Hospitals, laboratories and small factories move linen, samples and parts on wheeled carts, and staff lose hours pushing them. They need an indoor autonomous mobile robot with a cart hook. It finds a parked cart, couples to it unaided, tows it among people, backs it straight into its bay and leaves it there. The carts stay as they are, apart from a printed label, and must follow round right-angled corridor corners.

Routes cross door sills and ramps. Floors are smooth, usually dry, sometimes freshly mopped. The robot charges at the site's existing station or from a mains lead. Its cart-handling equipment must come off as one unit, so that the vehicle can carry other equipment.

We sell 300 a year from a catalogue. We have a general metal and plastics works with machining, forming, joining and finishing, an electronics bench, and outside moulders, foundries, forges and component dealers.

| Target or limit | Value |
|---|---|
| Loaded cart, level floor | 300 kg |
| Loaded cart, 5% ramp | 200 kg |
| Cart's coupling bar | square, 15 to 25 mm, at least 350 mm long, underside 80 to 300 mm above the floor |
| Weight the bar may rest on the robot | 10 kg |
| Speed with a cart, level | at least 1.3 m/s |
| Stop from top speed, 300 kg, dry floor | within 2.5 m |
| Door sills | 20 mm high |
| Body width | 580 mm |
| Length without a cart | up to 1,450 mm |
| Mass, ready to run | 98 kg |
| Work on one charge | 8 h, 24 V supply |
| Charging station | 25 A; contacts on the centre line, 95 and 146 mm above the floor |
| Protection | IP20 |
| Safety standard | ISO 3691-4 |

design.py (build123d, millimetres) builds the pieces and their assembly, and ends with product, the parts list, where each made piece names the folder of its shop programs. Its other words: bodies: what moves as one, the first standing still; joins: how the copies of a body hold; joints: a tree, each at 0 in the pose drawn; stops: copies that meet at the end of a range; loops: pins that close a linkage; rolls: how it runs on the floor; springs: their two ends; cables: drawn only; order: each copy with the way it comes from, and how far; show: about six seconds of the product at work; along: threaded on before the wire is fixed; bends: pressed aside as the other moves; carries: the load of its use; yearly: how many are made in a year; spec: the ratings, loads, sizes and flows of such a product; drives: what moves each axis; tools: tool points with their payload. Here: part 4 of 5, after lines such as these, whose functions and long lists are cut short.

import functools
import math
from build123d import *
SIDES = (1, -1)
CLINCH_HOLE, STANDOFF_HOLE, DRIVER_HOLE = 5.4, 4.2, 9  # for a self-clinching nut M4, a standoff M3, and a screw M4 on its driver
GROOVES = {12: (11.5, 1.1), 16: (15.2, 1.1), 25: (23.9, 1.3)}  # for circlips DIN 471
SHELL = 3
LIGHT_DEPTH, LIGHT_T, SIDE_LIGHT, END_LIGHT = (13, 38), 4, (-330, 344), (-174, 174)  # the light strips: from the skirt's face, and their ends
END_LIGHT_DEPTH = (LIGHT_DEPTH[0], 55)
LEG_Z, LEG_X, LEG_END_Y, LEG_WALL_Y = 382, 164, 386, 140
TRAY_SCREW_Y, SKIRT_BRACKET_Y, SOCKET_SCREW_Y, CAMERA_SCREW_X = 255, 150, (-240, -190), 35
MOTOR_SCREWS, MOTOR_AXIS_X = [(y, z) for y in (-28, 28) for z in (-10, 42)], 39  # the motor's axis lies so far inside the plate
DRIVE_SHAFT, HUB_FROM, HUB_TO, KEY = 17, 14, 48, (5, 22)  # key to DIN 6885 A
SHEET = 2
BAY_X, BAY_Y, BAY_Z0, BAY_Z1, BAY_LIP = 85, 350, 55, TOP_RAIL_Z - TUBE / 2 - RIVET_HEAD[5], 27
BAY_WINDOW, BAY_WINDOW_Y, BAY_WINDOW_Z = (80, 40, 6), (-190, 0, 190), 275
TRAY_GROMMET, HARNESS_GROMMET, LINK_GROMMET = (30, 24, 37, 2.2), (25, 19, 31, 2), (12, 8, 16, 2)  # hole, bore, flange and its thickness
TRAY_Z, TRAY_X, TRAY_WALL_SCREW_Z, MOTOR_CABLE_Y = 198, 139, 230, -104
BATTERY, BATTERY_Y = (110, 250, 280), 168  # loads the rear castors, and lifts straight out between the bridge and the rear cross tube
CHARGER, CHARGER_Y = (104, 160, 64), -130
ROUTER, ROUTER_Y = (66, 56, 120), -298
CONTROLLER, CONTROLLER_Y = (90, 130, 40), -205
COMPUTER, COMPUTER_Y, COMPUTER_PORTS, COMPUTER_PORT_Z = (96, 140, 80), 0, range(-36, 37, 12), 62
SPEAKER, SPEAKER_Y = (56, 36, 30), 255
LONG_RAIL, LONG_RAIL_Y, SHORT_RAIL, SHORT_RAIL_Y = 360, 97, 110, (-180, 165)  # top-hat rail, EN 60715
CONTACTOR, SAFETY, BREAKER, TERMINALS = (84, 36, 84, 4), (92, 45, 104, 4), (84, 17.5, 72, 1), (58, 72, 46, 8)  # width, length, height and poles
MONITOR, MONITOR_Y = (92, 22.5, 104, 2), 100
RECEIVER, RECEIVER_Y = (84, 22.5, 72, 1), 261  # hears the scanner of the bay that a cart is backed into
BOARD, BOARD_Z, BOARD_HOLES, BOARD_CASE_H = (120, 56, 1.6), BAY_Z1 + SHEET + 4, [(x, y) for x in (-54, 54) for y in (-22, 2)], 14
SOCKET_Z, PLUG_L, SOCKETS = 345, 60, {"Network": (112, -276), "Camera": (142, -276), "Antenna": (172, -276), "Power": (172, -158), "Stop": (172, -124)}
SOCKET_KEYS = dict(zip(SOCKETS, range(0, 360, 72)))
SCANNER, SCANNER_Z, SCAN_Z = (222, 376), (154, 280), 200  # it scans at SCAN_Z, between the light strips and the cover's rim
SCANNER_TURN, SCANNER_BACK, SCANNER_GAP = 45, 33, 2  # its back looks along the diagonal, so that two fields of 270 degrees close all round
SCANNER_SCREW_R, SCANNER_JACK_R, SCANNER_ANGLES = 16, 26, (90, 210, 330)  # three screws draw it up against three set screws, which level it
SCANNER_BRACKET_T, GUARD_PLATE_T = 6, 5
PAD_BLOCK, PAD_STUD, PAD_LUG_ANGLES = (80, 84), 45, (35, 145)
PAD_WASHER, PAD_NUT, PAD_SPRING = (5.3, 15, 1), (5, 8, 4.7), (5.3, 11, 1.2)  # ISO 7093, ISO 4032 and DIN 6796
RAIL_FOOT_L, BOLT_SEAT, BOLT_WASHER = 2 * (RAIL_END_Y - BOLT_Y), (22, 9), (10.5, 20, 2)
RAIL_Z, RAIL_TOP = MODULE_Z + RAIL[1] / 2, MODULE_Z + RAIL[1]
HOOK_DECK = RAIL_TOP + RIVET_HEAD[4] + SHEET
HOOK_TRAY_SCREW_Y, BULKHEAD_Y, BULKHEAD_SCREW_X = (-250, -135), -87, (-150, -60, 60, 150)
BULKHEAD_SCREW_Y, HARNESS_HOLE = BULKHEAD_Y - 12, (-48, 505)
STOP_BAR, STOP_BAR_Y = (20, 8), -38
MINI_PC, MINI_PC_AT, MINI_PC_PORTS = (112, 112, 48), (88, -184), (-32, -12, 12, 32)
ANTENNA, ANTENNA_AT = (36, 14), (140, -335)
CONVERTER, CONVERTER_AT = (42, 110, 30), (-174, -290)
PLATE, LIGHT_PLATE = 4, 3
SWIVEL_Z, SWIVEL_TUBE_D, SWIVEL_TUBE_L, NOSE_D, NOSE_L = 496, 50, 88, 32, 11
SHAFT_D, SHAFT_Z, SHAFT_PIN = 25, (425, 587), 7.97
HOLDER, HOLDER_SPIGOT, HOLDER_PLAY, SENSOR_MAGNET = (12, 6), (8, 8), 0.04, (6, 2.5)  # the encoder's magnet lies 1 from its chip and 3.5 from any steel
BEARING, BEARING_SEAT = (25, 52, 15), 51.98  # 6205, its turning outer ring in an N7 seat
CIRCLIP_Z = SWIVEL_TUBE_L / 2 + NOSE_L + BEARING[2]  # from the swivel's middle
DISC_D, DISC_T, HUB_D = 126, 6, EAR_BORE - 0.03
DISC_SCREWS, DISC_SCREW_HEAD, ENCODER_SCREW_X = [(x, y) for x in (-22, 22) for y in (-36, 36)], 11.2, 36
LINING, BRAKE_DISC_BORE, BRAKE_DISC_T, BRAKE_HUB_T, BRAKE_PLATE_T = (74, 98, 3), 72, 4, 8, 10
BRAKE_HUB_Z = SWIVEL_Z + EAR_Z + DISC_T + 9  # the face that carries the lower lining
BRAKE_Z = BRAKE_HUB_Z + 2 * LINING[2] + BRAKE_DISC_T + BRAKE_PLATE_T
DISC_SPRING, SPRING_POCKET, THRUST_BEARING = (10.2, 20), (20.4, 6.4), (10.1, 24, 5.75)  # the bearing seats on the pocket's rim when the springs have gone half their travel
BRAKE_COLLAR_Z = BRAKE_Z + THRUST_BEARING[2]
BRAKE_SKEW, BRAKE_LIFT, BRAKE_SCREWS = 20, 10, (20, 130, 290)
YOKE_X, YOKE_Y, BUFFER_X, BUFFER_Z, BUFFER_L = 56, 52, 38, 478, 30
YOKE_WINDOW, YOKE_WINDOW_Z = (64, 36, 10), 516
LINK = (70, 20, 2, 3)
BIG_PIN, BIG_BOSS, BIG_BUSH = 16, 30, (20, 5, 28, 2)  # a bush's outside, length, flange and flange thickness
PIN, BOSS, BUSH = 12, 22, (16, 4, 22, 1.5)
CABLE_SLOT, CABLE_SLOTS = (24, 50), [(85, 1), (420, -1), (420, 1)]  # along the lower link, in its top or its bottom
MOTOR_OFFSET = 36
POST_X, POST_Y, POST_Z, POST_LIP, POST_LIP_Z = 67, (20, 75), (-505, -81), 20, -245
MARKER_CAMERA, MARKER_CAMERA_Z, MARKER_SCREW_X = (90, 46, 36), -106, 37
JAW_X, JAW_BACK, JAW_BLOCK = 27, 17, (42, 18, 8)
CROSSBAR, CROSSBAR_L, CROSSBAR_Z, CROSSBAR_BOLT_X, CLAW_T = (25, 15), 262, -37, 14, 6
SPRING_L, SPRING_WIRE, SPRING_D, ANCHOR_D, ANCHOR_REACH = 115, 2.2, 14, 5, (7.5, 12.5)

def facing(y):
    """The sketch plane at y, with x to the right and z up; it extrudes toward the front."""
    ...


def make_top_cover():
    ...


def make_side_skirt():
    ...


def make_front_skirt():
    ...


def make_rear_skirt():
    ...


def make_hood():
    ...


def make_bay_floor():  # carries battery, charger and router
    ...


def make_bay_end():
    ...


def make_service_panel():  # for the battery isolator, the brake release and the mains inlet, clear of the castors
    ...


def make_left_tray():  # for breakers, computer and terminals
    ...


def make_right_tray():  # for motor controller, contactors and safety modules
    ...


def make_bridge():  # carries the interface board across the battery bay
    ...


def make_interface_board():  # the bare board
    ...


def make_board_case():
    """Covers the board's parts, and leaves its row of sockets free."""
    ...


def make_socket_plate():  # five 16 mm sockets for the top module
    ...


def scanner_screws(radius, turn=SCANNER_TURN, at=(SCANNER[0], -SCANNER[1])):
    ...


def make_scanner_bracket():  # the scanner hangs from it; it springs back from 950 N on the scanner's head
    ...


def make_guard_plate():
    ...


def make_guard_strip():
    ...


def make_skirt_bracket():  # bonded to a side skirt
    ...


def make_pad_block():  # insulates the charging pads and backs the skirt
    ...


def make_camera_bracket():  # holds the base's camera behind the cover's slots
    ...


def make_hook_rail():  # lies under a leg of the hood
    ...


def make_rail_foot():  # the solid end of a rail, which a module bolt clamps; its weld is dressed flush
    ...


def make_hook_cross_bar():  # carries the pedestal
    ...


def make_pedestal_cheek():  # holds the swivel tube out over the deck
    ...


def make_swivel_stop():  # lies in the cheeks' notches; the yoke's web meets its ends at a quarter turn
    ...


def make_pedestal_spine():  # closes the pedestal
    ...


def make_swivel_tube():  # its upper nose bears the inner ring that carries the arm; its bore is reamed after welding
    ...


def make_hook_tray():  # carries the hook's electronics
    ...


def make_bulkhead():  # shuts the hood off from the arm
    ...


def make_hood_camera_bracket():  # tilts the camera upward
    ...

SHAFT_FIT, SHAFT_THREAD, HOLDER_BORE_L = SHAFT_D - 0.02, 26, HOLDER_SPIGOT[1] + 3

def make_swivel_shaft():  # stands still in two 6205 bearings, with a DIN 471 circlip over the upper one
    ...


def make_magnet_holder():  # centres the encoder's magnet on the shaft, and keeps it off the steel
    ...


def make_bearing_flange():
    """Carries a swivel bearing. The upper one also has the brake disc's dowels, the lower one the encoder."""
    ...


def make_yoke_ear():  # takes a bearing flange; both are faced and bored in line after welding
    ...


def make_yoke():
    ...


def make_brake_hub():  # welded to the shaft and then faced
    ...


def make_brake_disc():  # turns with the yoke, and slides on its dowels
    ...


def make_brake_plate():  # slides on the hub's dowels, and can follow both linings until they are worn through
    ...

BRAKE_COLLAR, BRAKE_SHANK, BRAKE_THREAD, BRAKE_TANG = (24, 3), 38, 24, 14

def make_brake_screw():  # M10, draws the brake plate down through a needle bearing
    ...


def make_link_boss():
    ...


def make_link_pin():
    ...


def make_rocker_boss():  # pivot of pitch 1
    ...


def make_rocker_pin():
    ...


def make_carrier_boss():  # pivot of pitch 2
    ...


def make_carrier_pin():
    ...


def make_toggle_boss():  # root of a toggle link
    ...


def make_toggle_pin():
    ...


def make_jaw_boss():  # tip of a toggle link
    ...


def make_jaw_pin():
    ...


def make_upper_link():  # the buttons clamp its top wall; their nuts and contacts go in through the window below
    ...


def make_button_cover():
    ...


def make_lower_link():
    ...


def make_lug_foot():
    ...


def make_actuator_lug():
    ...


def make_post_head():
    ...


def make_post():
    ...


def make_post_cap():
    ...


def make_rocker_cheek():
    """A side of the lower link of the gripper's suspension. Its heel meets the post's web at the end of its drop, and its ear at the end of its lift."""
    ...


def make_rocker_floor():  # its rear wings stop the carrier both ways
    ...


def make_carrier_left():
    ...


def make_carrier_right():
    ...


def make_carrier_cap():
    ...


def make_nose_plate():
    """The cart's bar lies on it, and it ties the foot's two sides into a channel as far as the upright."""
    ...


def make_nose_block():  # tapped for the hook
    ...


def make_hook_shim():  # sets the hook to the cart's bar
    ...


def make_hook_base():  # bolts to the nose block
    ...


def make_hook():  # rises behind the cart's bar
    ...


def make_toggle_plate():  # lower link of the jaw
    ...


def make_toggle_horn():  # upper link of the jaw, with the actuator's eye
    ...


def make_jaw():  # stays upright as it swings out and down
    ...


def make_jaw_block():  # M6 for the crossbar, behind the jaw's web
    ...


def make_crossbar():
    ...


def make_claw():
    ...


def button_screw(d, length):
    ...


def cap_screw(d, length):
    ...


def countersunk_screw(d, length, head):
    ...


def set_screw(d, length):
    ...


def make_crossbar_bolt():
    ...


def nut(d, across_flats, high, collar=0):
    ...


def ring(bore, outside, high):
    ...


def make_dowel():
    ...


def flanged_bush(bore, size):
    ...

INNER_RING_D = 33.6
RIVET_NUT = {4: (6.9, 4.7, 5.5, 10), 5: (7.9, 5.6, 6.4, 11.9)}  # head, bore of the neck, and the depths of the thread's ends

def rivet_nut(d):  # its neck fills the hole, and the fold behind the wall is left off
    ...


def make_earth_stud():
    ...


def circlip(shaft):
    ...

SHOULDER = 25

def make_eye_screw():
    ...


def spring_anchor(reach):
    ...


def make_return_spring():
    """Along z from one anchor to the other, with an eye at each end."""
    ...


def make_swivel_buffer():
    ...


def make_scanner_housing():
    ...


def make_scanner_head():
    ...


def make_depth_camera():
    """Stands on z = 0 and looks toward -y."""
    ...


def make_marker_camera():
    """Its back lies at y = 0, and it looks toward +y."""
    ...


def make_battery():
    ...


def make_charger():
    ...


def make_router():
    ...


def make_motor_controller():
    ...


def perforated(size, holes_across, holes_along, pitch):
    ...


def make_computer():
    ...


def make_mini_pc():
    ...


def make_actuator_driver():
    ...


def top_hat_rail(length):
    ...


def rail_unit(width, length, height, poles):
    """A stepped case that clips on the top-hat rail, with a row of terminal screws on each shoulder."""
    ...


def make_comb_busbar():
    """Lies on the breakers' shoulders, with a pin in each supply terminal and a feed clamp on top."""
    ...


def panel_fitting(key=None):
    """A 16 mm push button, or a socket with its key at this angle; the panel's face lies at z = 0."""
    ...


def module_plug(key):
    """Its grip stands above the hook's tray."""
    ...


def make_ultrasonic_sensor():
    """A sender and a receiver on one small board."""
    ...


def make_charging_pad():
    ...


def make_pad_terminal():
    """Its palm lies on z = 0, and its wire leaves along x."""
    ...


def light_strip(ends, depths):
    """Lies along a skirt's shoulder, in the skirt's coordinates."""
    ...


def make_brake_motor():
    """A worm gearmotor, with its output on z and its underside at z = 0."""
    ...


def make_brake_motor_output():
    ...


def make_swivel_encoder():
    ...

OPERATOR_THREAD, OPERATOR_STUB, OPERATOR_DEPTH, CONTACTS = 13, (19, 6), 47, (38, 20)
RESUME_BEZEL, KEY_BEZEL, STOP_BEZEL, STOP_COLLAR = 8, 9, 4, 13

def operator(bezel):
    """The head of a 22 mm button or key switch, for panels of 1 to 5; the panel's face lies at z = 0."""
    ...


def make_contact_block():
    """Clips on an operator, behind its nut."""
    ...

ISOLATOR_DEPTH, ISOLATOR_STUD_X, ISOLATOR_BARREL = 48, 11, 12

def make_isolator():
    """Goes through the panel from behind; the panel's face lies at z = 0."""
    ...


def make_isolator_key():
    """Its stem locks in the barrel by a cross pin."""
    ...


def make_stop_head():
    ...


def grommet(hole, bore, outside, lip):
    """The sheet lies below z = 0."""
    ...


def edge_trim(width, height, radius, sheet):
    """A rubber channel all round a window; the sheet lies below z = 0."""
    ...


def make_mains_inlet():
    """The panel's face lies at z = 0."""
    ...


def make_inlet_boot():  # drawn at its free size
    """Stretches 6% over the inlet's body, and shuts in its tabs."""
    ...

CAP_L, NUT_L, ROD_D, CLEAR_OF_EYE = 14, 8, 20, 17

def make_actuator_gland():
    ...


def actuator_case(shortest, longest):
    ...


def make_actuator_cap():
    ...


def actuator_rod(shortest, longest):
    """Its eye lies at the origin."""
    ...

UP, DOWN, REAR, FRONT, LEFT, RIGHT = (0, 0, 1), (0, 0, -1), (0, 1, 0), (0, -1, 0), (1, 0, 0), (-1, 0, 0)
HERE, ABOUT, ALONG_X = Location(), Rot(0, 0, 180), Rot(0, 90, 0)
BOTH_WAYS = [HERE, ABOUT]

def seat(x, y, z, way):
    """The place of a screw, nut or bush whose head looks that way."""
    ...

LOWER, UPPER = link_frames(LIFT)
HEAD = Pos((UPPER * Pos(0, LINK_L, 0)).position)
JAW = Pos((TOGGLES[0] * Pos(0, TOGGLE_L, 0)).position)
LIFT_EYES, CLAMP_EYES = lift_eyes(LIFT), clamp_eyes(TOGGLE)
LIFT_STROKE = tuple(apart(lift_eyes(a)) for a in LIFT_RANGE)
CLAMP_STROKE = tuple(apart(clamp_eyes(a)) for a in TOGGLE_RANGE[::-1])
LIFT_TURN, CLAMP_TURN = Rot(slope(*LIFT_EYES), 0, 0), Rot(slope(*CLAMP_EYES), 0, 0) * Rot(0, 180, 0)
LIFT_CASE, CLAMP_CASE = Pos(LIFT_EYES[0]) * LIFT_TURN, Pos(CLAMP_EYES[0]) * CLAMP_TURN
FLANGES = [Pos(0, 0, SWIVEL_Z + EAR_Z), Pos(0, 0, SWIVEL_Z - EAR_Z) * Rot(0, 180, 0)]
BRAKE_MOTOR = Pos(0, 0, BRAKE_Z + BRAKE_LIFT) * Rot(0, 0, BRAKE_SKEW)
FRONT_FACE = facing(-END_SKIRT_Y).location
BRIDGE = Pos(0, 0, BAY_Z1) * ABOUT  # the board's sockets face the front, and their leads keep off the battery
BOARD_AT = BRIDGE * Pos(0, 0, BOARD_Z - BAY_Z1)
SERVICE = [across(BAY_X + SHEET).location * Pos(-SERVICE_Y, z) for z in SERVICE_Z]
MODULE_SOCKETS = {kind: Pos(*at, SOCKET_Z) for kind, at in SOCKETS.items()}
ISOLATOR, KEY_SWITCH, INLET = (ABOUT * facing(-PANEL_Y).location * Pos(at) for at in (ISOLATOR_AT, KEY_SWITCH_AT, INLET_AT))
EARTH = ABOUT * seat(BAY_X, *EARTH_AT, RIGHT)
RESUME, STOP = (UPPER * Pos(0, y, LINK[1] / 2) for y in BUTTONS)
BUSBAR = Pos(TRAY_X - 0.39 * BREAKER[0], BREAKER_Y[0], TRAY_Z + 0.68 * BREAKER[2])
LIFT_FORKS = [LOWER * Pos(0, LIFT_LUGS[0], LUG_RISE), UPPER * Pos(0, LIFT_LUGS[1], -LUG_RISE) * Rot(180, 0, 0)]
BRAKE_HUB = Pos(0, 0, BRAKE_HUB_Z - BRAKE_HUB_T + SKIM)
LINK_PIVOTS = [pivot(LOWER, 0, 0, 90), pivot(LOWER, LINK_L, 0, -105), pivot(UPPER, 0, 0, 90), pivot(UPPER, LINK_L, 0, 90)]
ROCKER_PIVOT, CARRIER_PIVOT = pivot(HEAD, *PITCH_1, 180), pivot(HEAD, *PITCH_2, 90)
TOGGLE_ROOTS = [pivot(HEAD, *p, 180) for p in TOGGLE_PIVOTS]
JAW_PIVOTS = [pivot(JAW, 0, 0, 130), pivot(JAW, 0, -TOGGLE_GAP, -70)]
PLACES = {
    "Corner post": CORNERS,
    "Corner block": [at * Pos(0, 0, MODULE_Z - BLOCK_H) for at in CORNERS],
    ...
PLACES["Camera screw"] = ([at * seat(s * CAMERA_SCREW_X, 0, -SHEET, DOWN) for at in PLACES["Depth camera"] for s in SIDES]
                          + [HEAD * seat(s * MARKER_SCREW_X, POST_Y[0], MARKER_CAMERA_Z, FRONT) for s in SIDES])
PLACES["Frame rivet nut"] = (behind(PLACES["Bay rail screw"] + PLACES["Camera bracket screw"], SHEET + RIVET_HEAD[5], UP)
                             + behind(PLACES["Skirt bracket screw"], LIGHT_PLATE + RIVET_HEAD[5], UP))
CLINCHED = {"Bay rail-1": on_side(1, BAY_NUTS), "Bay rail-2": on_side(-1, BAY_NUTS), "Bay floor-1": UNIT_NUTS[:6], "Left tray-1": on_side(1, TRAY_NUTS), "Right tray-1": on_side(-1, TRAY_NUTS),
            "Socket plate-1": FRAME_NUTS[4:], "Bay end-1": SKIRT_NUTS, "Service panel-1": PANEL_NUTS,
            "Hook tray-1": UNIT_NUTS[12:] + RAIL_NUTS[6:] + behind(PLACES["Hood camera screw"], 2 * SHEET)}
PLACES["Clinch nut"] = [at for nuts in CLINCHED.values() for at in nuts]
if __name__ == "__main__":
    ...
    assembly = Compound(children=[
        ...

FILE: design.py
        *[at * button_screw(5, 16) for at in PLACES["Bay rail screw"]],  # Bay rail screw
        *[at * edge_trim(*BAY_WINDOW, SHEET) for at in PLACES["Bay trim"]],  # Bay trim
        INLET * make_mains_inlet(),  # Mains inlet-1
        INLET * make_inlet_boot(),  # Inlet boot-1
        EARTH * make_earth_stud(),  # Earth stud-1
        EARTH * Pos(0, 0, SHEET) * nut(4, 7, 3.2),  # Earth nut-1
        Pos(0, 0, BAY_Z0) * make_bay_floor(),  # Bay floor-1
        *[at * button_screw(4, 8) for at in PLACES["Floor screw"]],  # Floor screw
        HERE * make_bay_end(),  # Bay end-1
        ABOUT * make_service_panel(),  # Service panel-1
        ISOLATOR * make_isolator(),  # Battery isolator-1
        ISOLATOR * Pos(0, 0, ISOLATOR_BARREL) * make_isolator_key(),  # Isolator key-1
        KEY_SWITCH * operator(KEY_BEZEL),  # Release switch-1
        KEY_SWITCH * Pos(0, 0, KEY_BEZEL) * ring(0, 19, 3),  # Release switch lock-1
        *[at * button_screw(4, 8) for at in PLACES["Bay end screw"]],  # Bay end screw
        HERE * make_left_tray(),  # Left tray-1
        HERE * make_right_tray(),  # Right tray-1
        *[at * button_screw(4, 8) for at in PLACES["Tray wall screw"]],  # Tray wall screw
        *[at * button_screw(4, 8) for at in PLACES["Frame screw"]],  # Frame screw
        Pos(0, BATTERY_Y, BAY_Z0) * make_battery(),  # Battery-1
        Pos(0, CHARGER_Y, BAY_Z0) * make_charger(),  # Charger-1
        Pos(0, ROUTER_Y, BAY_Z0) * make_router(),  # Router-1
        Pos(-TRAY_X, CONTROLLER_Y, TRAY_Z) * make_motor_controller(),  # Motor controller-1
        Pos(TRAY_X, COMPUTER_Y, TRAY_Z) * make_computer(),  # Computer-1
        Pos(TRAY_X, SPEAKER_Y, TRAY_Z) * perforated(SPEAKER, 7, 4, 6),  # Speaker-1
        *[at * button_screw(4, 8) for at in PLACES["Unit screw"]],  # Unit screw
        Pos(-TRAY_X, LONG_RAIL_Y, TRAY_Z) * top_hat_rail(LONG_RAIL),  # Long rail-1
        *[at * top_hat_rail(SHORT_RAIL) for at in PLACES["Short rail"]],  # Short rail
        *[at * button_screw(4, 6) for at in PLACES["Rail screw"]],  # Rail screw
        *[at * rail_unit(*CONTACTOR) for at in PLACES["Contactor"]],  # Contactor
        *[at * rail_unit(*SAFETY) for at in PLACES["Safety module"]],  # Safety module
        Pos(-TRAY_X, MONITOR_Y, TRAY_Z) * rail_unit(*MONITOR),  # Speed monitor-1
        Pos(-TRAY_X, RECEIVER_Y, TRAY_Z) * rail_unit(*RECEIVER),  # Bay receiver-1
        *[at * rail_unit(*BREAKER) for at in PLACES["Breaker"]],  # Breaker
        BUSBAR * make_comb_busbar(),  # Comb busbar-1
        *[at * rail_unit(*TERMINALS) for at in PLACES["Terminal row"]],  # Terminal row
        BRIDGE * make_bridge(),  # Bridge-1
        *[at * button_screw(4, 8) for at in PLACES["Bridge screw"]],  # Bridge screw
        *[at * ring(3, STANDOFF_HOLE, BOARD_Z - BAY_Z1) for at in PLACES["Board standoff"]],  # Board standoff
        BOARD_AT * make_interface_board(),  # Interface board-1
        BOARD_AT * Pos(0, 0, BOARD[2]) * make_board_case(),  # Board case-1
        *[at * cap_screw(3, 20) for at in PLACES["Board screw"]],  # Board screw
        HERE * make_socket_plate(),  # Socket plate-1
        MODULE_SOCKETS["Network"] * panel_fitting(SOCKET_KEYS["Network"]),  # Network socket-1
        MODULE_SOCKETS["Camera"] * panel_fitting(SOCKET_KEYS["Camera"]),  # Camera socket-1
        MODULE_SOCKETS["Antenna"] * panel_fitting(SOCKET_KEYS["Antenna"]),  # Antenna socket-1
        MODULE_SOCKETS["Power"] * panel_fitting(SOCKET_KEYS["Power"]),  # Power socket-1
        MODULE_SOCKETS["Stop"] * panel_fitting(SOCKET_KEYS["Stop"]),  # Stop socket-1
        SERVICE[0] * panel_fitting(SOCKET_KEYS["Network"]),  # Network socket-2
        SERVICE[1] * panel_fitting(),  # Service button-1
        *[at * nut(16, 18, 3) for at in PLACES["Panel nut"]],  # Panel nut
        *[at * make_scanner_bracket() for at in BOTH_WAYS],  # Scanner bracket
        *[at * make_scanner_housing() for at in PLACES["Scanner"]],  # Scanner housing
        *[at * make_scanner_head() for at in PLACES["Scanner"]],  # Scanner head
        *[at * cap_screw(5, 16) for at in PLACES["Scanner screw"]],  # Scanner screw
        *[at * set_screw(5, SCANNER_BRACKET_T + SCANNER_GAP) for at in PLACES["Levelling screw"]],  # Levelling screw
        *[at * make_guard_plate() for at in BOTH_WAYS],  # Guard plate
        *[at * make_guard_strip() for at in BOTH_WAYS],  # Guard strip
        *[at * cap_screw(6, 12) for at in PLACES["Corner screw"]],  # Corner screw
        HERE * make_camera_bracket(),  # Camera bracket-1
        *[at * make_depth_camera() for at in PLACES["Depth camera"]],  # Depth camera
        *[at * button_screw(4, 8) for at in PLACES["Camera screw"]],  # Camera screw
        *[at * button_screw(5, 16) for at in PLACES["Camera bracket screw"]],  # Camera bracket screw
        *[at * make_side_skirt() for at in PLACES["Side skirt"]],  # Side skirt
        *[at * make_skirt_bracket() for at in PLACES["Skirt bracket"]],  # Skirt bracket
        *[at * button_screw(5, 16) for at in PLACES["Skirt bracket screw"]],  # Skirt bracket screw
        FRONT_FACE * make_front_skirt(),  # Front skirt-1
        ABOUT * FRONT_FACE * make_rear_skirt(),  # Rear skirt-1
        HERE * make_pad_block(),  # Pad block-1
        *[at * button_screw(4, 40) for at in PLACES["Skirt screw"]],  # Skirt screw
        *[at * button_screw(4, 8) for at in PLACES["Rear skirt screw"]],  # Rear skirt screw
        *[at * make_charging_pad() for at in PLACES["Charging pad"]],  # Charging pad
        *[at * ring(*PAD_WASHER) for at in PLACES["Pad washer"]],  # Pad washer
        *[at * nut(*PAD_NUT) for at in PLACES["Pad nut"]],  # Pad nut
        *[at * make_pad_terminal() for at in PLACES["Pad terminal"]],  # Pad terminal
        *[at * ring(*PAD_SPRING) for at in PLACES["Pad spring washer"]],  # Pad spring washer
        *[at * nut(*PAD_NUT) for at in PLACES["Terminal nut"]],  # Terminal nut
        *[at * make_ultrasonic_sensor() for at in PLACES["Ultrasonic sensor"]],  # Ultrasonic sensor
        HERE * make_top_cover(),  # Top cover-1
        *[at * light_strip(SIDE_LIGHT, LIGHT_DEPTH) for at in PLACES["Side skirt"]],  # Side light
        *[at * FRONT_FACE * light_strip(END_LIGHT, END_LIGHT_DEPTH) for at in BOTH_WAYS],  # End light
        *[at * make_hook_rail() for at in PLACES["Hook rail"]],  # Hook rail
        *[at * make_rail_foot() for at in PLACES["Rail foot"]],  # Rail foot
        *[at * make_hook_cross_bar() for at in PLACES["Hook cross bar"]],  # Hook cross bar
        *[at * make_pedestal_cheek() for at in PLACES["Pedestal cheek"]],  # Pedestal cheek
        HERE * make_pedestal_spine(),  # Pedestal spine-1
        Pos(0, 0, SWIVEL_Z) * make_swivel_tube(),  # Swivel tube-1
        Pos(0, STOP_BAR_Y, SWIVEL_Z - SWIVEL_TUBE_L / 2) * make_swivel_stop(),  # Swivel stop-1
        *[at * ring(*BOLT_WASHER) for at in PLACES["Module washer"]],  # Module washer
        *[at * cap_screw(10, 40) for at in PLACES["Module bolt"]],  # Module bolt
        MODULE_SOCKETS["Network"] * module_plug(SOCKET_KEYS["Network"]),  # Network plug-1
        MODULE_SOCKETS["Camera"] * module_plug(SOCKET_KEYS["Camera"]),  # Camera plug-1
        MODULE_SOCKETS["Antenna"] * module_plug(SOCKET_KEYS["Antenna"]),  # Antenna plug-1
        MODULE_SOCKETS["Power"] * module_plug(SOCKET_KEYS["Power"]),  # Power plug-1
        MODULE_SOCKETS["Stop"] * module_plug(SOCKET_KEYS["Stop"]),  # Stop plug-1
        Pos(0, 0, HOOK_DECK - SHEET) * make_hook_tray(),  # Hook tray-1
        HERE * make_bulkhead(),  # Bulkhead-1
        *[at * grommet(*TRAY_GROMMET) for at in PLACES["Grommet"]],  # Grommet
        seat(HARNESS_HOLE[0], BULKHEAD_Y, HARNESS_HOLE[1], REAR) * grommet(*HARNESS_GROMMET),  # Harness grommet-1
        HERE * make_hood_camera_bracket(),  # Hood camera bracket-1
        *[at * rivet_nut(4) for at in PLACES["Hook rivet nut"]],  # Hook rivet nut
        *[at * button_screw(4, 12) for at in PLACES["Hook tray screw"]],  # Hook tray screw
        *[at * button_screw(4, 8) for at in PLACES["Bulkhead screw"]],  # Bulkhead screw
        *[at * button_screw(4, 8) for at in PLACES["Hood camera screw"]],  # Hood camera screw
        Pos(*MINI_PC_AT, HOOK_DECK) * make_mini_pc(),  # Mini PC-1
        Pos(*CONVERTER_AT, HOOK_DECK) * perforated(CONVERTER, 3, 9, 10),  # Converter-1
        *[at * make_actuator_driver() for at in PLACES["Actuator driver"]],  # Actuator driver
        Pos(*ANTENNA_AT, HOOK_DECK) * ring(0, *ANTENNA),  # Antenna-1
        HERE * make_hood(),  # Hood-1
        *[at * ring(0, 20, LEG_Z - SHELL - RAIL_TOP) for at in PLACES["Hood magnet"]],  # Hood magnet
        HERE * make_swivel_shaft(),  # Swivel shaft-1
        seat(-SWIVEL_TUBE_D / 2, 0, SWIVEL_Z, LEFT) * ring(0, 8.01, SWIVEL_TUBE_D),  # Shaft pin-1
        *[at * ring(BEARING[0], INNER_RING_D, BEARING[2]) for at in PLACES["Swivel bearing"]],  # Bearing inner ring
        *[at * ring(INNER_RING_D + 0.1, BEARING[1], BEARING[2]) for at in PLACES["Swivel bearing"]],  # Bearing outer ring
        Pos(0, 0, SWIVEL_Z + CIRCLIP_Z) * circlip(SHAFT_D),  # Circlip-1
        *[at * make_bearing_flange() for at in FLANGES],  # Bearing flange
        *[at * countersunk_screw(5, 12, DISC_SCREW_HEAD) for at in PLACES["Flange screw"]],  # Flange screw
        HERE * make_yoke(),  # Yoke-1
        *[at * make_yoke_ear() for at in FLANGES],  # Yoke ear
        *[at * make_swivel_buffer() for at in PLACES["Swivel buffer"]],  # Swivel buffer
        *[at * nut(6, 10, 5.2, 1.8) for at in PLACES["Buffer nut"]],  # Buffer nut
        facing(YOKE_Y).location * Pos(0, YOKE_WINDOW_Z) * edge_trim(*YOKE_WINDOW, PLATE),  # Yoke trim-1
        Pos(0, 0, SHAFT_Z[0]) * make_magnet_holder(),  # Magnet holder-1
        Pos(0, 0, SHAFT_Z[0] - HOLDER[1]) * ring(0, *SENSOR_MAGNET),  # Encoder magnet-1
        FLANGES[1] * Pos(0, 0, DISC_T) * make_swivel_encoder(),  # Swivel encoder-1
        *[at * cap_screw(3, 8) for at in PLACES["Encoder screw"]],  # Encoder screw
        BRAKE_HUB * make_brake_hub(),  # Brake hub-1
        *[at * make_dowel() for at in PLACES["Plate dowel"]],  # Plate dowel
        *[at * make_dowel() for at in PLACES["Disc dowel"]],  # Disc dowel
        *[at * ring(*LINING) for at in PLACES["Brake lining"]],  # Brake lining
        Pos(0, 0, BRAKE_HUB_Z + LINING[2]) * make_brake_disc(),  # Brake disc-1
        Pos(0, 0, BRAKE_Z) * make_brake_plate(),  # Brake plate-1
        Pos(0, 0, BRAKE_Z - SPRING_POCKET[1]) * ring(*DISC_SPRING, SPRING_POCKET[1]),  # Disc springs-1
        Pos(0, 0, BRAKE_Z) * ring(*THRUST_BEARING),  # Thrust bearing-1
        Pos(0, 0, BRAKE_COLLAR_Z) * make_brake_screw(),  # Brake screw-1
        *[at * ring(5.3, 10, BRAKE_LIFT) for at in PLACES["Brake spacer"]],  # Brake spacer
        BRAKE_MOTOR * make_brake_motor(),  # Brake motor-1
        Pos(0, 0, BRAKE_Z + BRAKE_LIFT) * make_brake_motor_output(),  # Brake motor output-1
        *[at * cap_screw(5, 25) for at in PLACES["Brake motor screw"]],  # Brake motor screw
        LOWER * make_lower_link(),  # Lower link-1
        UPPER * make_upper_link(),  # Upper link-1
        *[at * edge_trim(*CABLE_SLOT, CABLE_SLOT[0] / 2 - 0.01, LINK[2]) for at in PLACES["Link trim"]],  # Link trim
        *[at * grommet(*LINK_GROMMET) for at in PLACES["Link grommet"]],  # Link grommet
        *[at * make_link_boss() for at in LINK_PIVOTS],  # Link boss
        *[at * make_link_pin() for at in LINK_PIVOTS],  # Link pin
        *[at * flanged_bush(BIG_PIN, BIG_BUSH) for at in PLACES["Link bush"]],  # Link bush
        *[at * set_screw(6, 6) for at in PLACES["Link set screw"]],  # Link set screw
        *[at * circlip(BIG_PIN) for at in PLACES["Link circlip"]],  # Link circlip
        *[at * flanged_bush(PIN, BUSH) for at in PLACES["Bush"]],  # Bush
        *[at * set_screw(5, 5) for at in PLACES["Set screw"]],  # Set screw
        *[at * circlip(PIN) for at in PLACES["Pin circlip"]],  # Pin circlip
        *[at * make_lug_foot() for at in LIFT_FORKS],  # Lug foot
        *[at * make_actuator_lug() for at in PLACES["Actuator lug"]],  # Actuator lug
        *[at * make_eye_screw() for at in PLACES["Eye screw"]],  # Eye screw
        *[at * nut(6, 10, 5.2, 1.8) for at in PLACES["Eye nut"]],  # Eye nut

        LIFT_CASE * actuator_case(*LIFT_STROKE),  # Lift actuator-1
        LIFT_CASE * Pos(0, LIFT_STROKE[0] - CLEAR_OF_EYE - CAP_L, 0) * make_actuator_cap(),  # Lift actuator cap-1
        LIFT_CASE * seat(0, 40, MOTOR_OFFSET, REAR) * ring(30, 34, 5),  # Lift motor collar-1
        LIFT_CASE * make_actuator_gland(),  # Lift actuator gland-1
        Pos(LIFT_EYES[1]) * LIFT_TURN * actuator_rod(*LIFT_STROKE),  # Lift rod-1
        RESUME * operator(RESUME_BEZEL),  # Resume button-1
        STOP * operator(STOP_BEZEL),  # Stop button-1
        STOP * Pos(0, 0, STOP_BEZEL) * ring(0, 30, STOP_COLLAR),  # Stop button collar-1
        STOP * Pos(0, 0, STOP_BEZEL + STOP_COLLAR) * make_stop_head(),  # Stop button head-1
        *[at * nut(22, 27, 6) for at in PLACES["Button nut"]],  # Button nut
        *[at * make_contact_block() for at in PLACES["Contact block"]],  # Contact block
        UPPER * make_button_cover(),  # Button cover-1
        *[at * button_screw(4, 6) for at in PLACES["Cover screw"]],  # Cover screw
        HEAD * make_post(),  # Post-1
        HEAD * make_post_cap(),  # Post cap-1
        HEAD * make_post_head(),  # Post head-1
        HEAD * Pos(0, POST_Y[0] + LIGHT_PLATE, MARKER_CAMERA_Z) * make_marker_camera(),  # Marker camera-1
        HEAD * make_rocker_floor(),  # Rocker floor-1
        *[at * make_rocker_cheek() for at in PLACES["Rocker cheek"]],  # Rocker cheek
        ROCKER_PIVOT * make_rocker_boss(),  # Rocker boss-1
        ROCKER_PIVOT * make_rocker_pin(),  # Rocker pin-1
        HEAD * make_carrier_left(),  # Carrier left-1
        HEAD * make_carrier_right(),  # Carrier right-1
        HEAD * make_carrier_cap(),  # Carrier cap-1
        HEAD * make_nose_plate(),  # Nose plate-1
        HEAD * make_nose_block(),  # Nose block-1
        CARRIER_PIVOT * make_carrier_boss(),  # Carrier boss-1
        CARRIER_PIVOT * make_carrier_pin(),  # Carrier pin-1
        *[at * spring_anchor(ANCHOR_REACH[0]) for at in PLACES["Spring anchor"]],  # Spring anchor
        *[at * spring_anchor(ANCHOR_REACH[1]) for at in PLACES["Long spring anchor"]],  # Long spring anchor
        *[at * make_return_spring() for at in PLACES["Return spring"]],  # Return spring
        HEAD * make_hook_shim(),  # Hook shim-1
        HEAD * make_hook_base(),  # Hook base-1
        HEAD * make_hook(),  # Hook-1
        *[at * cap_screw(8, 20) for at in PLACES["Hook bolt"]],  # Hook bolt
        *[at * make_toggle_horn() for at in PLACES["Toggle horn"]],  # Toggle horn
        *[at * make_toggle_plate() for at in PLACES["Toggle plate"]],  # Toggle plate
        *[at * make_toggle_boss() for at in TOGGLE_ROOTS],  # Toggle boss
        *[at * make_toggle_pin() for at in TOGGLE_ROOTS],  # Toggle pin
        *[at * make_jaw_boss() for at in JAW_PIVOTS],  # Jaw boss
        *[at * make_jaw_pin() for at in JAW_PIVOTS],  # Jaw pin
        JAW * make_jaw(),  # Jaw-1
        JAW * make_jaw_block(),  # Jaw block-1
        JAW * Pos(0, JAW_BACK + CROSSBAR[0] / 2, CROSSBAR_Z) * make_crossbar(),  # Crossbar-1
        *[at * make_claw() for at in PLACES["Claw"]],  # Claw
        *[at * make_crossbar_bolt() for at in PLACES["Crossbar bolt"]],  # Crossbar bolt
        CLAMP_CASE * actuator_case(*CLAMP_STROKE),  # Clamp actuator-1
        CLAMP_CASE * Pos(0, CLAMP_STROKE[0] - CLEAR_OF_EYE - CAP_L, 0) * make_actuator_cap(),  # Clamp actuator cap-1
        CLAMP_CASE * seat(0, 40, MOTOR_OFFSET, REAR) * ring(30, 34, 5),  # Clamp motor collar-1
        CLAMP_CASE * make_actuator_gland(),  # Clamp actuator gland-1
        Pos(CLAMP_EYES[1]) * CLAMP_TURN * actuator_rod(*CLAMP_STROKE),  # Clamp rod-1
    ])


# ---------------------------------------------------------------- the product

def copies(name, *numbers):
    return [f"{name}-{n}" for n in numbers or range(1, len(PLACES[name]) + 1)]


def ones(*names):
    return [f"{name}-1" for name in names]


def xyz(place):
    return [round(v, 4) + 0.0 for v in (place.position if isinstance(place, Location) else place)]


def made(names, material, finish, **threads):
    return {name: {"folder": name.lower().replace(" ", "_"), "material": material, "finish": finish, **threads} for name in names}


def bought(name, finish=None, grams=None, material=None, threads=None):
    return {"bought": name, **{k: v for k, v in dict(finish=finish, grams=grams, material=material, threads=threads).items() if v}}


def thread(d, start, end, male=False, pitch=None):
    return {"male": male, "d": d, "pitch": pitch or {3: 0.5, 4: 0.7, 5: 0.8, 6: 1, 10: 1.5, 12: 1.75}[d], "from": list(start), "to": list(end)}


def stud(d, length, pitch=None, start=0):
    return [thread(d, (0, 0, -start), (0, 0, -length), True, pitch)]


STEEL, STRONG_STEEL, ZINC_SHEET = "mild steel S235", "structural steel S355", "galvanised steel DX51D"
GREY, BLACK, ZINC, DARK = "#a6a8aa paint", "#17181a paint", "zinc steel", "#1b1c1e plastic"
GEARMOTOR = "right-angle gear motor 24 V 250 W, 15:1, 230 rpm, 8 N m, with a safety encoder of two outputs and a spring brake for 8 N m at the shaft"
DRIVE_WHEEL, CASTOR = "polyurethane drive wheel 125 x 32, bore 17 with keyway", "swivel castor 125 x 32 with stem M12, 100 kg"
SCANNER_UNIT = "safety laser scanner 270 degrees, 24 V 6 W, switched fields to 3 m, with Ethernet scan data"
LIFT_UNIT, CLAMP_UNIT = "electric linear actuator 24 V 3000 N 5 mm/s, stroke 91, Hall encoder, end switches", "electric linear actuator 24 V 750 N 15 mm/s, stroke 55, Hall encoder, end switches"
BRAKE_UNIT, STOP_UNIT = "worm gear motor 24 V 60 rpm, 4 N m, 12 N m at 4 A, Hall encoder", "emergency stop button 22 mm, 40 mm head, twist release"
ISOLATOR_UNIT, KEY_UNIT = "battery isolator switch 48 V 100 A, with removable key and studs M8", "key switch 22 mm, two positions, maintained"
OPERATOR_THREADS = stud(22, OPERATOR_THREAD, 1.5, SHEET)

PIECES = {
    **made(["Top cover", "Side skirt", "Front skirt", "Rear skirt", "Hood"], "ABS", "#f4f4f2 plastic"),
    **made(["Corner post", "Corner block", "Mount plate", "Scanner mount", "Scanner guard", "Bogie stop", "Top rail", "Lower rail", "Cross tube", "Castor block", "Bogie saddle", "Bogie bracket", "Bogie arm", "Bogie lug", "Motor plate",
            "Bay end", "Service panel", "Guard plate", "Guard strip", "Camera bracket", "Hood camera bracket"], STEEL, BLACK),
    **made(["Bay rail", "Bay floor", "Left tray", "Right tray", "Bridge", "Socket plate", "Skirt bracket", "Hook tray"], ZINC_SHEET, ZINC),
    **made(["Hook rail", "Rail foot", "Hook cross bar", "Pedestal cheek", "Pedestal spine", "Swivel tube", "Swivel stop", "Bulkhead", "Yoke", "Yoke ear", "Lower link", "Upper link", "Link boss",
            "Lug foot", "Actuator lug", "Button cover",
            "Post", "Post cap", "Post head", "Rocker floor", "Rocker cheek", "Rocker boss", "Carrier left", "Carrier right", "Carrier cap", "Nose plate", "Nose block", "Carrier boss", "Hook base", "Hook",
            "Toggle horn", "Toggle plate", "Toggle boss", "Jaw boss", "Jaw", "Jaw block", "Claw"], STEEL, GREY),
    **made(["Crossbar"], STRONG_STEEL, GREY),
    **made(["Scanner bracket"], STRONG_STEEL, BLACK),
    **made(["Magnet holder"], "brass C360", "brass"),
    **made(["Brake plate"], STRONG_STEEL, ZINC),
    **made(["Brake hub"], STRONG_STEEL, "blackened steel"),
    **made(["Brake disc"], "stainless steel 304", "stainless steel"),
    **made(["Hook shim"], STEEL, ZINC),
    **made(["Bogie pin", "Link pin", "Rocker pin", "Carrier pin", "Toggle pin", "Jaw pin"], "stainless steel 303", "stainless steel"),
    **made(["Bearing flange"], "steel C45", ZINC),
    **made(["Swivel shaft"], STRONG_STEEL, "blackened steel", threads=[thread(10, (0, 0, SHAFT_Z[1]), (0, 0, SHAFT_Z[1] - SHAFT_THREAD))]),
    **made(["Brake screw"], "alloy steel 42CrMo4", "blackened steel", threads=stud(10, BRAKE_SHANK, start=BRAKE_SHANK - BRAKE_THREAD)),
    **made(["Pad block"], "phenolic laminate", "#4a3524 plastic"),
    **made(["Board case"], "PA12", "#e8c51c plastic"),
    **made(["Interface board"], "FR4", "green"),
    "Left gearmotor": bought(GEARMOTOR, BLACK, 3100, "aluminium", [thread(6, (0, y, z), (-14, y, z)) for y, z in MOTOR_SCREWS]),
    "Right gearmotor": bought(GEARMOTOR, BLACK, 3100, "aluminium", [thread(6, (0, y, z), (14, y, z)) for y, z in MOTOR_SCREWS]),
    "Drive shaft": bought(GEARMOTOR, "steel", 200, "steel", [thread(6, (0, 0, HUB_TO - 0.5), (0, 0, HUB_TO - 17))]),
    "Wheel key": bought("parallel key 5 x 5 x 22, DIN 6885 A", "steel", 4, "steel"),
    "Drive wheel": bought(DRIVE_WHEEL, BLACK, 420, "aluminium"),
    "Drive tyre": bought(DRIVE_WHEEL, "#2a62c9 rubber", 190, "polyurethane"),
    "Wheel washer": bought("large washer 6.4 x 24 x 2", ZINC, 7, "steel"),
    "Castor stem": bought(CASTOR, ZINC, 100, "steel", [thread(12, (0, 0, 0), (0, 0, 20), True)]),
    "Castor fork": bought(CASTOR, "#707884 paint", 320, "steel"),
    "Castor axle": bought(CASTOR, "#26272a plastic", 90, "steel"),
    "Castor wheel": bought(CASTOR, "#707884 plastic", 170, "PA6"),
    "Castor tyre": bought(CASTOR, "#2a2a2c rubber", 140, "rubber"),
    "Battery": bought("lithium NMC battery 24 V 80 Ah with protection circuit, thermistor, main fuse 80 A and on/off input", "#1668c4 paint", 13000, "steel"),
    "Charger": bought("battery charger 100-240 V to 24 V 15 A, with mains fuse T6.3A and a mains-present contact", "#55585e plastic", 1300, "PC"),
    "Router": bought("wireless router 24 V 7 W with six Ethernet ports", DARK, 350, "ABS"),
    "Motor controller": bought("two-channel motor controller 24 V 2 x 30 A, with a separate logic supply", "#3f7d54 paint", 450, "aluminium"),
    "Computer": bought("fanless computer 24 V 30 W with inertial sensor", "aluminium", 1000, "aluminium"),
    "Speaker": bought("USB loudspeaker 5 V 3 W", DARK, 70, "ABS"),
    "Antenna": bought("self-adhesive puck antenna 2.4 and 5 GHz", DARK, 18, "ABS"),
    "Long rail": bought("top-hat rail 35 x 7.5 x 360, EN 60715", ZINC, 118, "steel"),
    "Short rail": bought("top-hat rail 35 x 7.5 x 110, EN 60715", ZINC, 36, "steel"),
    "Contactor": bought("three-pole contactor 24 V DC economy coil 2 W, 63 A, with mirror contact and rail clip", "#4a4c50 plastic", 280, "PA6"),
    "Safety module": bought("safety controller module 24 V 3 W with rail clip", "#e8c51c plastic", 190, "PC"),
    "Speed monitor": bought("safe speed and direction monitor for two encoders, 24 V 2 W, with rail clip", "#e8c51c plastic", 120, "PC"),
    "Bay receiver": bought("safety radio receiver with two stop channels and built-in antenna, 24 V 2 W, with rail clip", "#e8c51c plastic", 100, "PC"),
    "Breaker": bought("circuit breaker 60 V DC with rail clip", "#dcdcd8 plastic", 110, "PA6"),
    "Comb busbar": bought("insulated comb busbar 16 mm2, 80 A, four pins at 18, with feed clamp", "#dcdcd8 plastic", 30, "copper"),
    "Battery isolator": bought(ISOLATOR_UNIT, DARK, 95, "PA6", [thread(22, (0, 0, 0), (0, 0, ISOLATOR_BARREL), True, 1.5)]),
    "Isolator key": bought(ISOLATOR_UNIT, "#d42a30 plastic", 4, "PA6"),
    "Release switch": bought(KEY_UNIT, DARK, 16, "PA6", OPERATOR_THREADS),
    "Release switch lock": bought(KEY_UNIT, "chrome", 6, "zinc"),
    "Terminal row": bought("row of 8 fused terminals 32 A with rail clip", "#a9aaa6 plastic", 130, "PA6"),
    "Mains inlet": bought("IEC appliance inlet C14, 10 A, snap-in, 2 mm panel", "black plastic", 11, "PA6"),
    "Inlet boot": bought("insulating boot for an appliance inlet C14", "black rubber", 8, "rubber"),
    **{name: bought(f"blind rivet nut M{d}, reduced head, sheet 0.5-3, steel", ZINC, grams, "steel", [thread(d, (0, 0, -RIVET_NUT[d][2]), (0, 0, -RIVET_NUT[d][3]))])
       for name, d, grams in (("Frame rivet nut", 5, 1.6), ("Hook rivet nut", 4, 1.1))},
    **{f"{kind} {half}": bought(f"circular {words} M16, {poles}, key at {SOCKET_KEYS[kind]} degrees", DARK, grams, "PA6", threads)
       for kind, poles in zip(SOCKETS, ("8 poles", "4 poles", "coaxial", "2 poles 25 A and 2 poles 5 A", "6 poles"))
       for half, words, grams, threads in (("socket", "panel socket", 14, stud(16, 21, 1)), ("plug", "cable plug with latch for a socket", 24, None))},
    "Service button": bought("panel push button M16, 24 V 3 A", DARK, 14, "PA6", stud(16, 21, 1)),
    "Panel nut": bought("panel nut M16 x 1", "nickel", 2, "brass", [thread(16, (0, 0, 0), (0, 0, 3), pitch=1)]),
    "Scanner housing": bought(SCANNER_UNIT, "#e8c51c paint", 850, "aluminium", [thread(5, (*at, SCANNER_Z[1]), (*at, SCANNER_Z[1] - 12)) for at in scanner_screws(SCANNER_SCREW_R, 0, (0, 0))]),
    "Scanner head": bought(SCANNER_UNIT, "#0c0c0e plastic", 350, "PC"),
    "Depth camera": bought("3D depth camera, USB 5 V 2 W", "#121214 plastic", 220, "aluminium", [thread(4, (s * CAMERA_SCREW_X, 0, 0), (s * CAMERA_SCREW_X, 0, 9)) for s in SIDES]),
    "Marker camera": bought("marker camera with illumination, USB 5 V 2 W", "#121214 plastic", 140, "aluminium", [thread(4, (s * MARKER_SCREW_X, 0, 0), (s * MARKER_SCREW_X, 8, 0)) for s in SIDES]),
    "Charging pad": bought("plated charging contact 30 x 24, 25 A, with stud M5", "nickel", 30, "copper", stud(5, PAD_STUD)),
    "Pad washer": bought("large washer ISO 7093 M5, 15 x 1", ZINC, 1.2, "steel"),
    "Pad nut": bought("brass hexagon nut M5, ISO 4032", "brass", 1.4, "brass", [thread(5, (0, 0, 0), (0, 0, PAD_NUT[2]))]),
    "Pad terminal": bought("bare ring terminal 6 mm2, M5", "tin", 2.2, "copper"),
    "Pad spring washer": bought("conical spring washer DIN 6796 M5, 11 x 1.2, 1.55 high when free", ZINC, 0.7, "spring steel"),
    "Ultrasonic sensor": bought("ultrasonic range sensor with a 16 mm sender and receiver 26 apart, 40 kHz, 5 V, trigger and echo lines", DARK, 9, "ABS"),
    "Side light": bought("RGB LED strip in a diffuser, 24 V 5 W, 674 long, with plug", "#8ff3fb plastic", 80, "PC"),
    "End light": bought("RGB LED strip in a diffuser, 24 V 3 W, 348 long, with plug", "#8ff3fb plastic", 70, "PC"),
    "Mini PC": bought("mini PC 19 V 30 W", "#26272a plastic", 600, "aluminium"),
    "Converter": bought("DC converter 24 V to 19 V, 60 W", BLACK, 200, "aluminium"),
    "Actuator driver": bought("two-channel DC motor driver 24 V 2 x 10 A with current sensing and a separate logic supply", DARK, 100, "ABS"),
    "Hood magnet": bought("MAGNET 20x5"),
    "Encoder magnet": bought("diametrically magnetised encoder magnet 6 x 2.5, NdFeB", "nickel", 0.5, "neodymium"),
    "Shaft pin": bought("ISO2338 8x50"),
    "Bearing inner ring": bought("BEARING 6205"),
    "Bearing outer ring": bought("BEARING 6205"),
    **{name: {**bought(f"shaft circlip DIN 471 {d} x {thick}, groove {GROOVES[d][0]} x {GROOVES[d][1]}", "stainless steel", grams, "stainless spring steel 301"), "flexible": True}
       for name, d, thick, grams in (("Circlip", SHAFT_D, 1.2, 1.8), ("Link circlip", BIG_PIN, 1, 0.8), ("Pin circlip", PIN, 1, 0.5))},
    "Swivel buffer": bought("rubber buffer 20 x 30 with stud M6 x 13", "black rubber", 17, "rubber", stud(6, 13)),
    "Swivel encoder": bought("on-axis magnetic absolute encoder 14 bit, 5 V", DARK, 45, "PA6"),
    "Brake lining": bought("friction lining ring 98 x 74 x 3", "#4a4038 plastic", 17, "bakelite"),
    "Disc springs": bought("six disc springs DIN 2093 B 20 x 10.2 x 0.8, stacked alternately, free length 8.1, 748 N", "blackened steel", 8.8, "spring steel"),
    "Thrust bearing": bought("needle thrust bearing AXK 1024 with washers LS and AS, 10 x 24 x 5.75, 25 kN", "steel", 14, "steel"),
    "Brake spacer": bought("spacer sleeve 5.3 x 10 x 10", ZINC, 4.4, "steel"),
    "Brake motor": bought(BRAKE_UNIT, "#c9cacc paint", 520, "steel"),
    "Brake motor output": bought(BRAKE_UNIT, "steel", 45, "steel"),
    "Link bush": bought("flanged plain bush 16 x 20 x 5, fibre-filled polyamide, 80 MPa", "#8e9093 plastic", 2, "PA6-GF30"),
    "Bush": bought("flanged plain bush 12 x 16 x 4, fibre-filled polyamide, 80 MPa", "#8e9093 plastic", 1, "PA6-GF30"),
    "Eye screw": bought("shoulder screw 8 x 25, M6, ISO 7379", ZINC, 17, "steel", stud(6, SHOULDER + 11, start=SHOULDER)),
    "Lift actuator": bought(LIFT_UNIT, "aluminium", 1050, "aluminium"),
    "Lift actuator gland": bought(LIFT_UNIT, DARK, 2, "PA6"),
    "Lift actuator cap": bought(LIFT_UNIT, DARK, 12, "PA6"),
    "Lift motor collar": bought(LIFT_UNIT, "#2a62c9 plastic", 2, "PA6"),
    "Lift rod": bought(LIFT_UNIT, "stainless steel", 160, "stainless steel"),
    "Clamp actuator": bought(CLAMP_UNIT, "aluminium", 750, "aluminium"),
    "Clamp actuator gland": bought(CLAMP_UNIT, DARK, 2, "PA6"),
    "Clamp actuator cap": bought(CLAMP_UNIT, DARK, 12, "PA6"),
    "Clamp motor collar": bought(CLAMP_UNIT, "#2a62c9 plastic", 2, "PA6"),
    "Clamp rod": bought(CLAMP_UNIT, "stainless steel", 110, "stainless steel"),
    "Resume button": bought("flush push button 22 mm", "#3a4650 plastic", 14, "PA6", OPERATOR_THREADS),
    "Stop button": bought(STOP_UNIT, DARK, 12, "PA6", OPERATOR_THREADS),
    "Stop button collar": bought(STOP_UNIT, "#e6de1e plastic", 9, "PA6"),
    "Stop button head": bought(STOP_UNIT, "#d42a30 plastic", 16, "PA6"),
    "Button nut": bought("panel nut M22 x 1.5", DARK, 1.7, "PA6", [thread(22, (0, 0, 0), (0, 0, 6), pitch=1.5)]),
    "Contact block": bought("clip-on contact block for a 22 mm operator, two contacts 24 V 3 A", "#8e9093 plastic", 31, "PA6"),
    **{name: {**bought(f"rubber grommet for a {hole} mm hole, {hole} x {bore}, 2 mm panel", "black rubber", grams, "rubber"), "flexible": True}
       for name, (hole, bore, *_), grams in (("Grommet", TRAY_GROMMET, 3.7), ("Harness grommet", HARNESS_GROMMET, 3), ("Link grommet", LINK_GROMMET, 0.95))},
    **{name: bought(f"rubber edge trim for {sheet} mm sheet, cut to {length}", "black rubber", grams, "rubber")
       for name, sheet, length, grams in (("Bay trim", SHEET, 230, 3.5), ("Yoke trim", PLATE, 183, 3.3), ("Link trim", LINK[2], 127, 2))},
    **{name: bought(f"spring anchor post 7 x {reach + 3.5:g} with stud M5", ZINC, grams, "steel", stud(ANCHOR_D, LIGHT_PLATE))
       for name, reach, grams in zip(("Spring anchor", "Long spring anchor"), ANCHOR_REACH, (4.4, 5.9))},
    "Return spring": {**bought("tension spring 2.2 x 14, free length 90, 4.7 N/mm, initial tension 30 N, with eyes", ZINC, 37, "spring steel"), "flexible": True},
    **{name: bought(size) for size, names in {
        "ISO7380 M4x8": ["Floor screw", "Bay end screw", "Tray wall screw", "Frame screw", "Unit screw", "Bridge screw", "Bulkhead screw", "Hood camera screw", "Camera screw", "Rear skirt screw"],
        "ISO7380 M4x6": ["Rail screw", "Cover screw"], "ISO7380 M4x12": ["Hook tray screw"], "ISO7380 M4x40": ["Skirt screw"], "ISO10642 M5x12": ["Flange screw"], "ISO7380 M6x16": ["Wheel screw"],
        "ISO7380 M5x16": ["Bay rail screw", "Camera bracket screw", "Skirt bracket screw"], "ISO4762 M3x8": ["Encoder screw"], "ISO4762 M3x20": ["Board screw"],
        "ISO4762 M5x16": ["Scanner screw"], "ISO4762 M5x25": ["Brake motor screw"], "ISO4762 M6x12": ["Corner screw"], "ISO4762 M6x16": ["Motor screw"],
        "ISO4762 M8x20": ["Hook bolt"], "ISO4762 M10x40": ["Module bolt"], "ISO7089 M10": ["Module washer"], "ISO4017 M6x35": ["Crossbar bolt"], "ISO4026 M6x6": ["Link set screw"], "ISO4026 M5x5": ["Set screw"],
        "ISO4032 M5": ["Terminal nut"], "ISO7040 M6": ["Eye nut", "Buffer nut"], "CLINCH M4": ["Clinch nut"], "STANDOFF M3x6": ["Board standoff"], "STUD M4x10": ["Earth stud"],
        "ISO4032 M4": ["Earth nut"], "ISO4026 M5x8": ["Levelling screw"], "ISO2338 8x24": ["Disc dowel", "Plate dowel"]}.items() for name in names},
}


def pin_locks(*numbers, screw="Set screw", clip="Pin circlip"):
    """The set screws and circlips of these pivots."""
    return [*copies(screw, *numbers), *copies(clip, *(k for n in numbers for k in (2 * n - 1, 2 * n)))]


LINK_LOCKS = dict(screw="Link set screw", clip="Link circlip")
HANDS, CASTOR_NAMES = ("left", "right"), ("front left", "front right", "rear left", "rear right")
LIFT_PARTS, CLAMP_PARTS = (ones(f"{name} actuator", f"{name} actuator cap", f"{name} actuator gland", f"{name} motor collar") for name in ("Lift", "Clamp"))
BODIES = {
    "frame": [],
    **{f"{hand} bogie": [f"{hand.title()} gearmotor-1", *(f"{name}-{n}" for name in ("Bogie arm", "Bogie lug", "Bogie pin", "Motor plate", "Castor stem")), *pin_locks(n), *copies("Motor screw", *range(4 * n - 3, 4 * n + 1))]
       for n, hand in enumerate(HANDS, 1)},
    **{f"{hand} wheel": [f"{name}-{n}" for name in ("Drive shaft", "Wheel key", "Drive wheel", "Drive tyre", "Wheel washer", "Wheel screw")] for n, hand in enumerate(HANDS, 1)},
    **{f"{place} fork": [f"Castor fork-{n}", f"Castor axle-{n}"] for n, place in enumerate(CASTOR_NAMES, 1)},
    **{f"{place} castor wheel": [f"Castor wheel-{n}", f"Castor tyre-{n}"] for n, place in enumerate(CASTOR_NAMES, 1)},
    "brake screw": ones("Brake screw", "Thrust bearing", "Brake motor output"),
    "yoke": [*ones("Yoke", "Yoke trim", "Swivel encoder", "Brake disc"), *copies("Disc dowel"), *copies("Yoke ear", 1, 2), *copies("Bearing flange", 1, 2), *copies("Bearing outer ring", 1, 2), *copies("Flange screw"), *copies("Swivel buffer"),
             *copies("Buffer nut"), *copies("Encoder screw"), *copies("Link bush", 1, 2, 5, 6)],
    "lower link": [*ones("Lower link", "Link grommet", "Lug foot", "Eye screw", "Eye nut"), *copies("Link trim"), *pin_locks(1, 2, **LINK_LOCKS),
                   *(c for name in ("Link boss", "Link pin", "Actuator lug") for c in copies(name, 1, 2))],
    "upper link": [*ones("Upper link", "Resume button", "Stop button", "Stop button collar", "Stop button head", "Button cover"), "Eye screw-2", "Eye nut-2", "Lug foot-2", "Link grommet-2",
                   *copies("Button nut", 1, 2), *copies("Contact block", 1, 2), *copies("Cover screw"),
                   *pin_locks(3, 4, **LINK_LOCKS), *(c for name in ("Link boss", "Link pin", "Actuator lug") for c in copies(name, 3, 4))],
    "lift actuator": LIFT_PARTS,
    "lift rod": ones("Lift rod"),
    "post": [*ones("Post", "Post cap", "Post head", "Marker camera"), *copies("Camera screw", 5, 6), *copies("Link bush", 3, 4, 7, 8), *copies("Bush", 5, 6), *copies("Long spring anchor", 1, 2)],
    "rocker": [*ones("Rocker floor", "Rocker boss", "Rocker pin"), *copies("Rocker cheek"), *pin_locks(3), *copies("Bush", 7, 8), *copies("Spring anchor"), *copies("Return spring")],
    "carrier": [*ones("Carrier left", "Carrier right", "Carrier cap", "Nose plate", "Nose block", "Carrier boss", "Carrier pin", "Hook shim", "Hook base", "Hook"), *pin_locks(4), "Eye screw-3",
                "Eye nut-3", *copies("Hook bolt"), *copies("Actuator lug", 5, 6), *copies("Bush", 9, 10, 11, 12), *copies("Long spring anchor", 3, 4)],
    "upper toggle": [*ones("Toggle boss", "Toggle pin", "Jaw boss", "Jaw pin"), *copies("Toggle horn"), *pin_locks(5, 7), "Eye screw-4", "Eye nut-4"],
    "lower toggle": ["Toggle boss-2", "Toggle pin-2", "Jaw boss-2", "Jaw pin-2", *copies("Toggle plate"), *pin_locks(6, 8)],
    "jaw": [*ones("Jaw", "Jaw block", "Crossbar"), *copies("Claw"), *copies("Crossbar bolt"), *copies("Bush", 13, 14, 15, 16)],
    "clamp actuator": CLAMP_PARTS,
    "clamp rod": ones("Clamp rod"),
}


def joined(how, first, *others):
    return [[first, other, how] for other in others]


BUSH_HOLDERS = [*copies("Bogie bracket"), *2 * ["Post-1"], *copies("Rocker cheek"), *2 * ones("Carrier left", "Carrier right"), *4 * ["Jaw-1"]]
CLINCH_HOLDERS = [sheet for sheet, nuts in CLINCHED.items() for _ in nuts]
RIVET_HOLDERS = [*2 * copies("Cross tube", 2, 1), *2 * ["Cross tube-1"], *2 * ["Lower rail-1"], *2 * ["Lower rail-2"]]
# All welds are MAG fillets; the frames and links are powder-coated after welding.
# Set screws, levelling screws, spring anchors, castor stems, the module's bolts, and the wheel, motor, corner, flange, brake, hook and crossbar screws go in with medium thread locker.
# The corner blocks' tops and both seats of each rail foot are masked, so the module's bolts clamp bare steel; at 47 N m they stretch 0.07 over their free 26.
JOINS = [
    *(j for n, rail, cross in ((1, 1, 1), (2, 1, 2), (3, 2, 2), (4, 2, 1))
      for j in (*joined("weld", f"Corner post-{n}", f"Corner block-{n}", f"Top rail-{rail}", f"Lower rail-{rail}", f"Cross tube-{cross}"),
                *joined("weld", f"Corner block-{n}", f"Top rail-{rail}", f"Cross tube-{cross}"), [f"Rail foot-{n}", f"Hook rail-{rail}", "weld"])),
    *(j for n in (1, 2) for j in ([f"Mount plate-{n}", f"Corner post-{2 * n}", "weld"], [f"Bogie stop-{n}", f"Corner post-{3 * n - 2}", "weld"], [f"Scanner guard-{n}", f"Corner post-{2 * n - 1}", "weld"],
                                  *joined("weld", f"Scanner mount-{n}", f"Corner post-{2 * n - 1}", f"Cross tube-{n}"))),
    *(j for n in (1, 2) for j in (*joined("weld", f"Bogie saddle-{n + 2}", f"Castor block-{n}", f"Corner post-{n + 1}", f"Lower rail-{n}"), *joined("weld", f"Bogie saddle-{n}", f"Lower rail-{n}", *copies("Bogie bracket", 2 * n - 1, 2 * n)),
                                  *joined("weld", f"Bogie arm-{n}", f"Bogie lug-{n}", f"Motor plate-{n}"), *joined("weld", f"Lug foot-{n}", *copies("Actuator lug", 2 * n - 1, 2 * n)),
                                  [f"Guard strip-{n}", f"Guard plate-{n}", "weld"], [f"Yoke ear-{n}", "Yoke-1", "weld"], [f"Claw-{n}", "Crossbar-1", "weld"],
                                  [f"Bearing outer ring-{n}", f"Bearing flange-{n}", "press"])),
    *(j for n in (1, 2) for j in joined("weld", f"Hook cross bar-{n}", *copies("Hook rail"), *copies("Pedestal cheek"))),
    *(j for cheek in copies("Pedestal cheek") for j in joined("weld", cheek, "Pedestal spine-1", "Swivel tube-1", "Swivel stop-1")),
    *joined("weld", "Lower link-1", *copies("Link boss", 1, 2), "Lug foot-1"),
    *joined("weld", "Upper link-1", *copies("Link boss", 3, 4), "Lug foot-2"),
    ["Brake hub-1", "Swivel shaft-1", "weld"], *joined("press", "Brake hub-1", *copies("Plate dowel")), *joined("press", "Bearing flange-1", *copies("Disc dowel")),
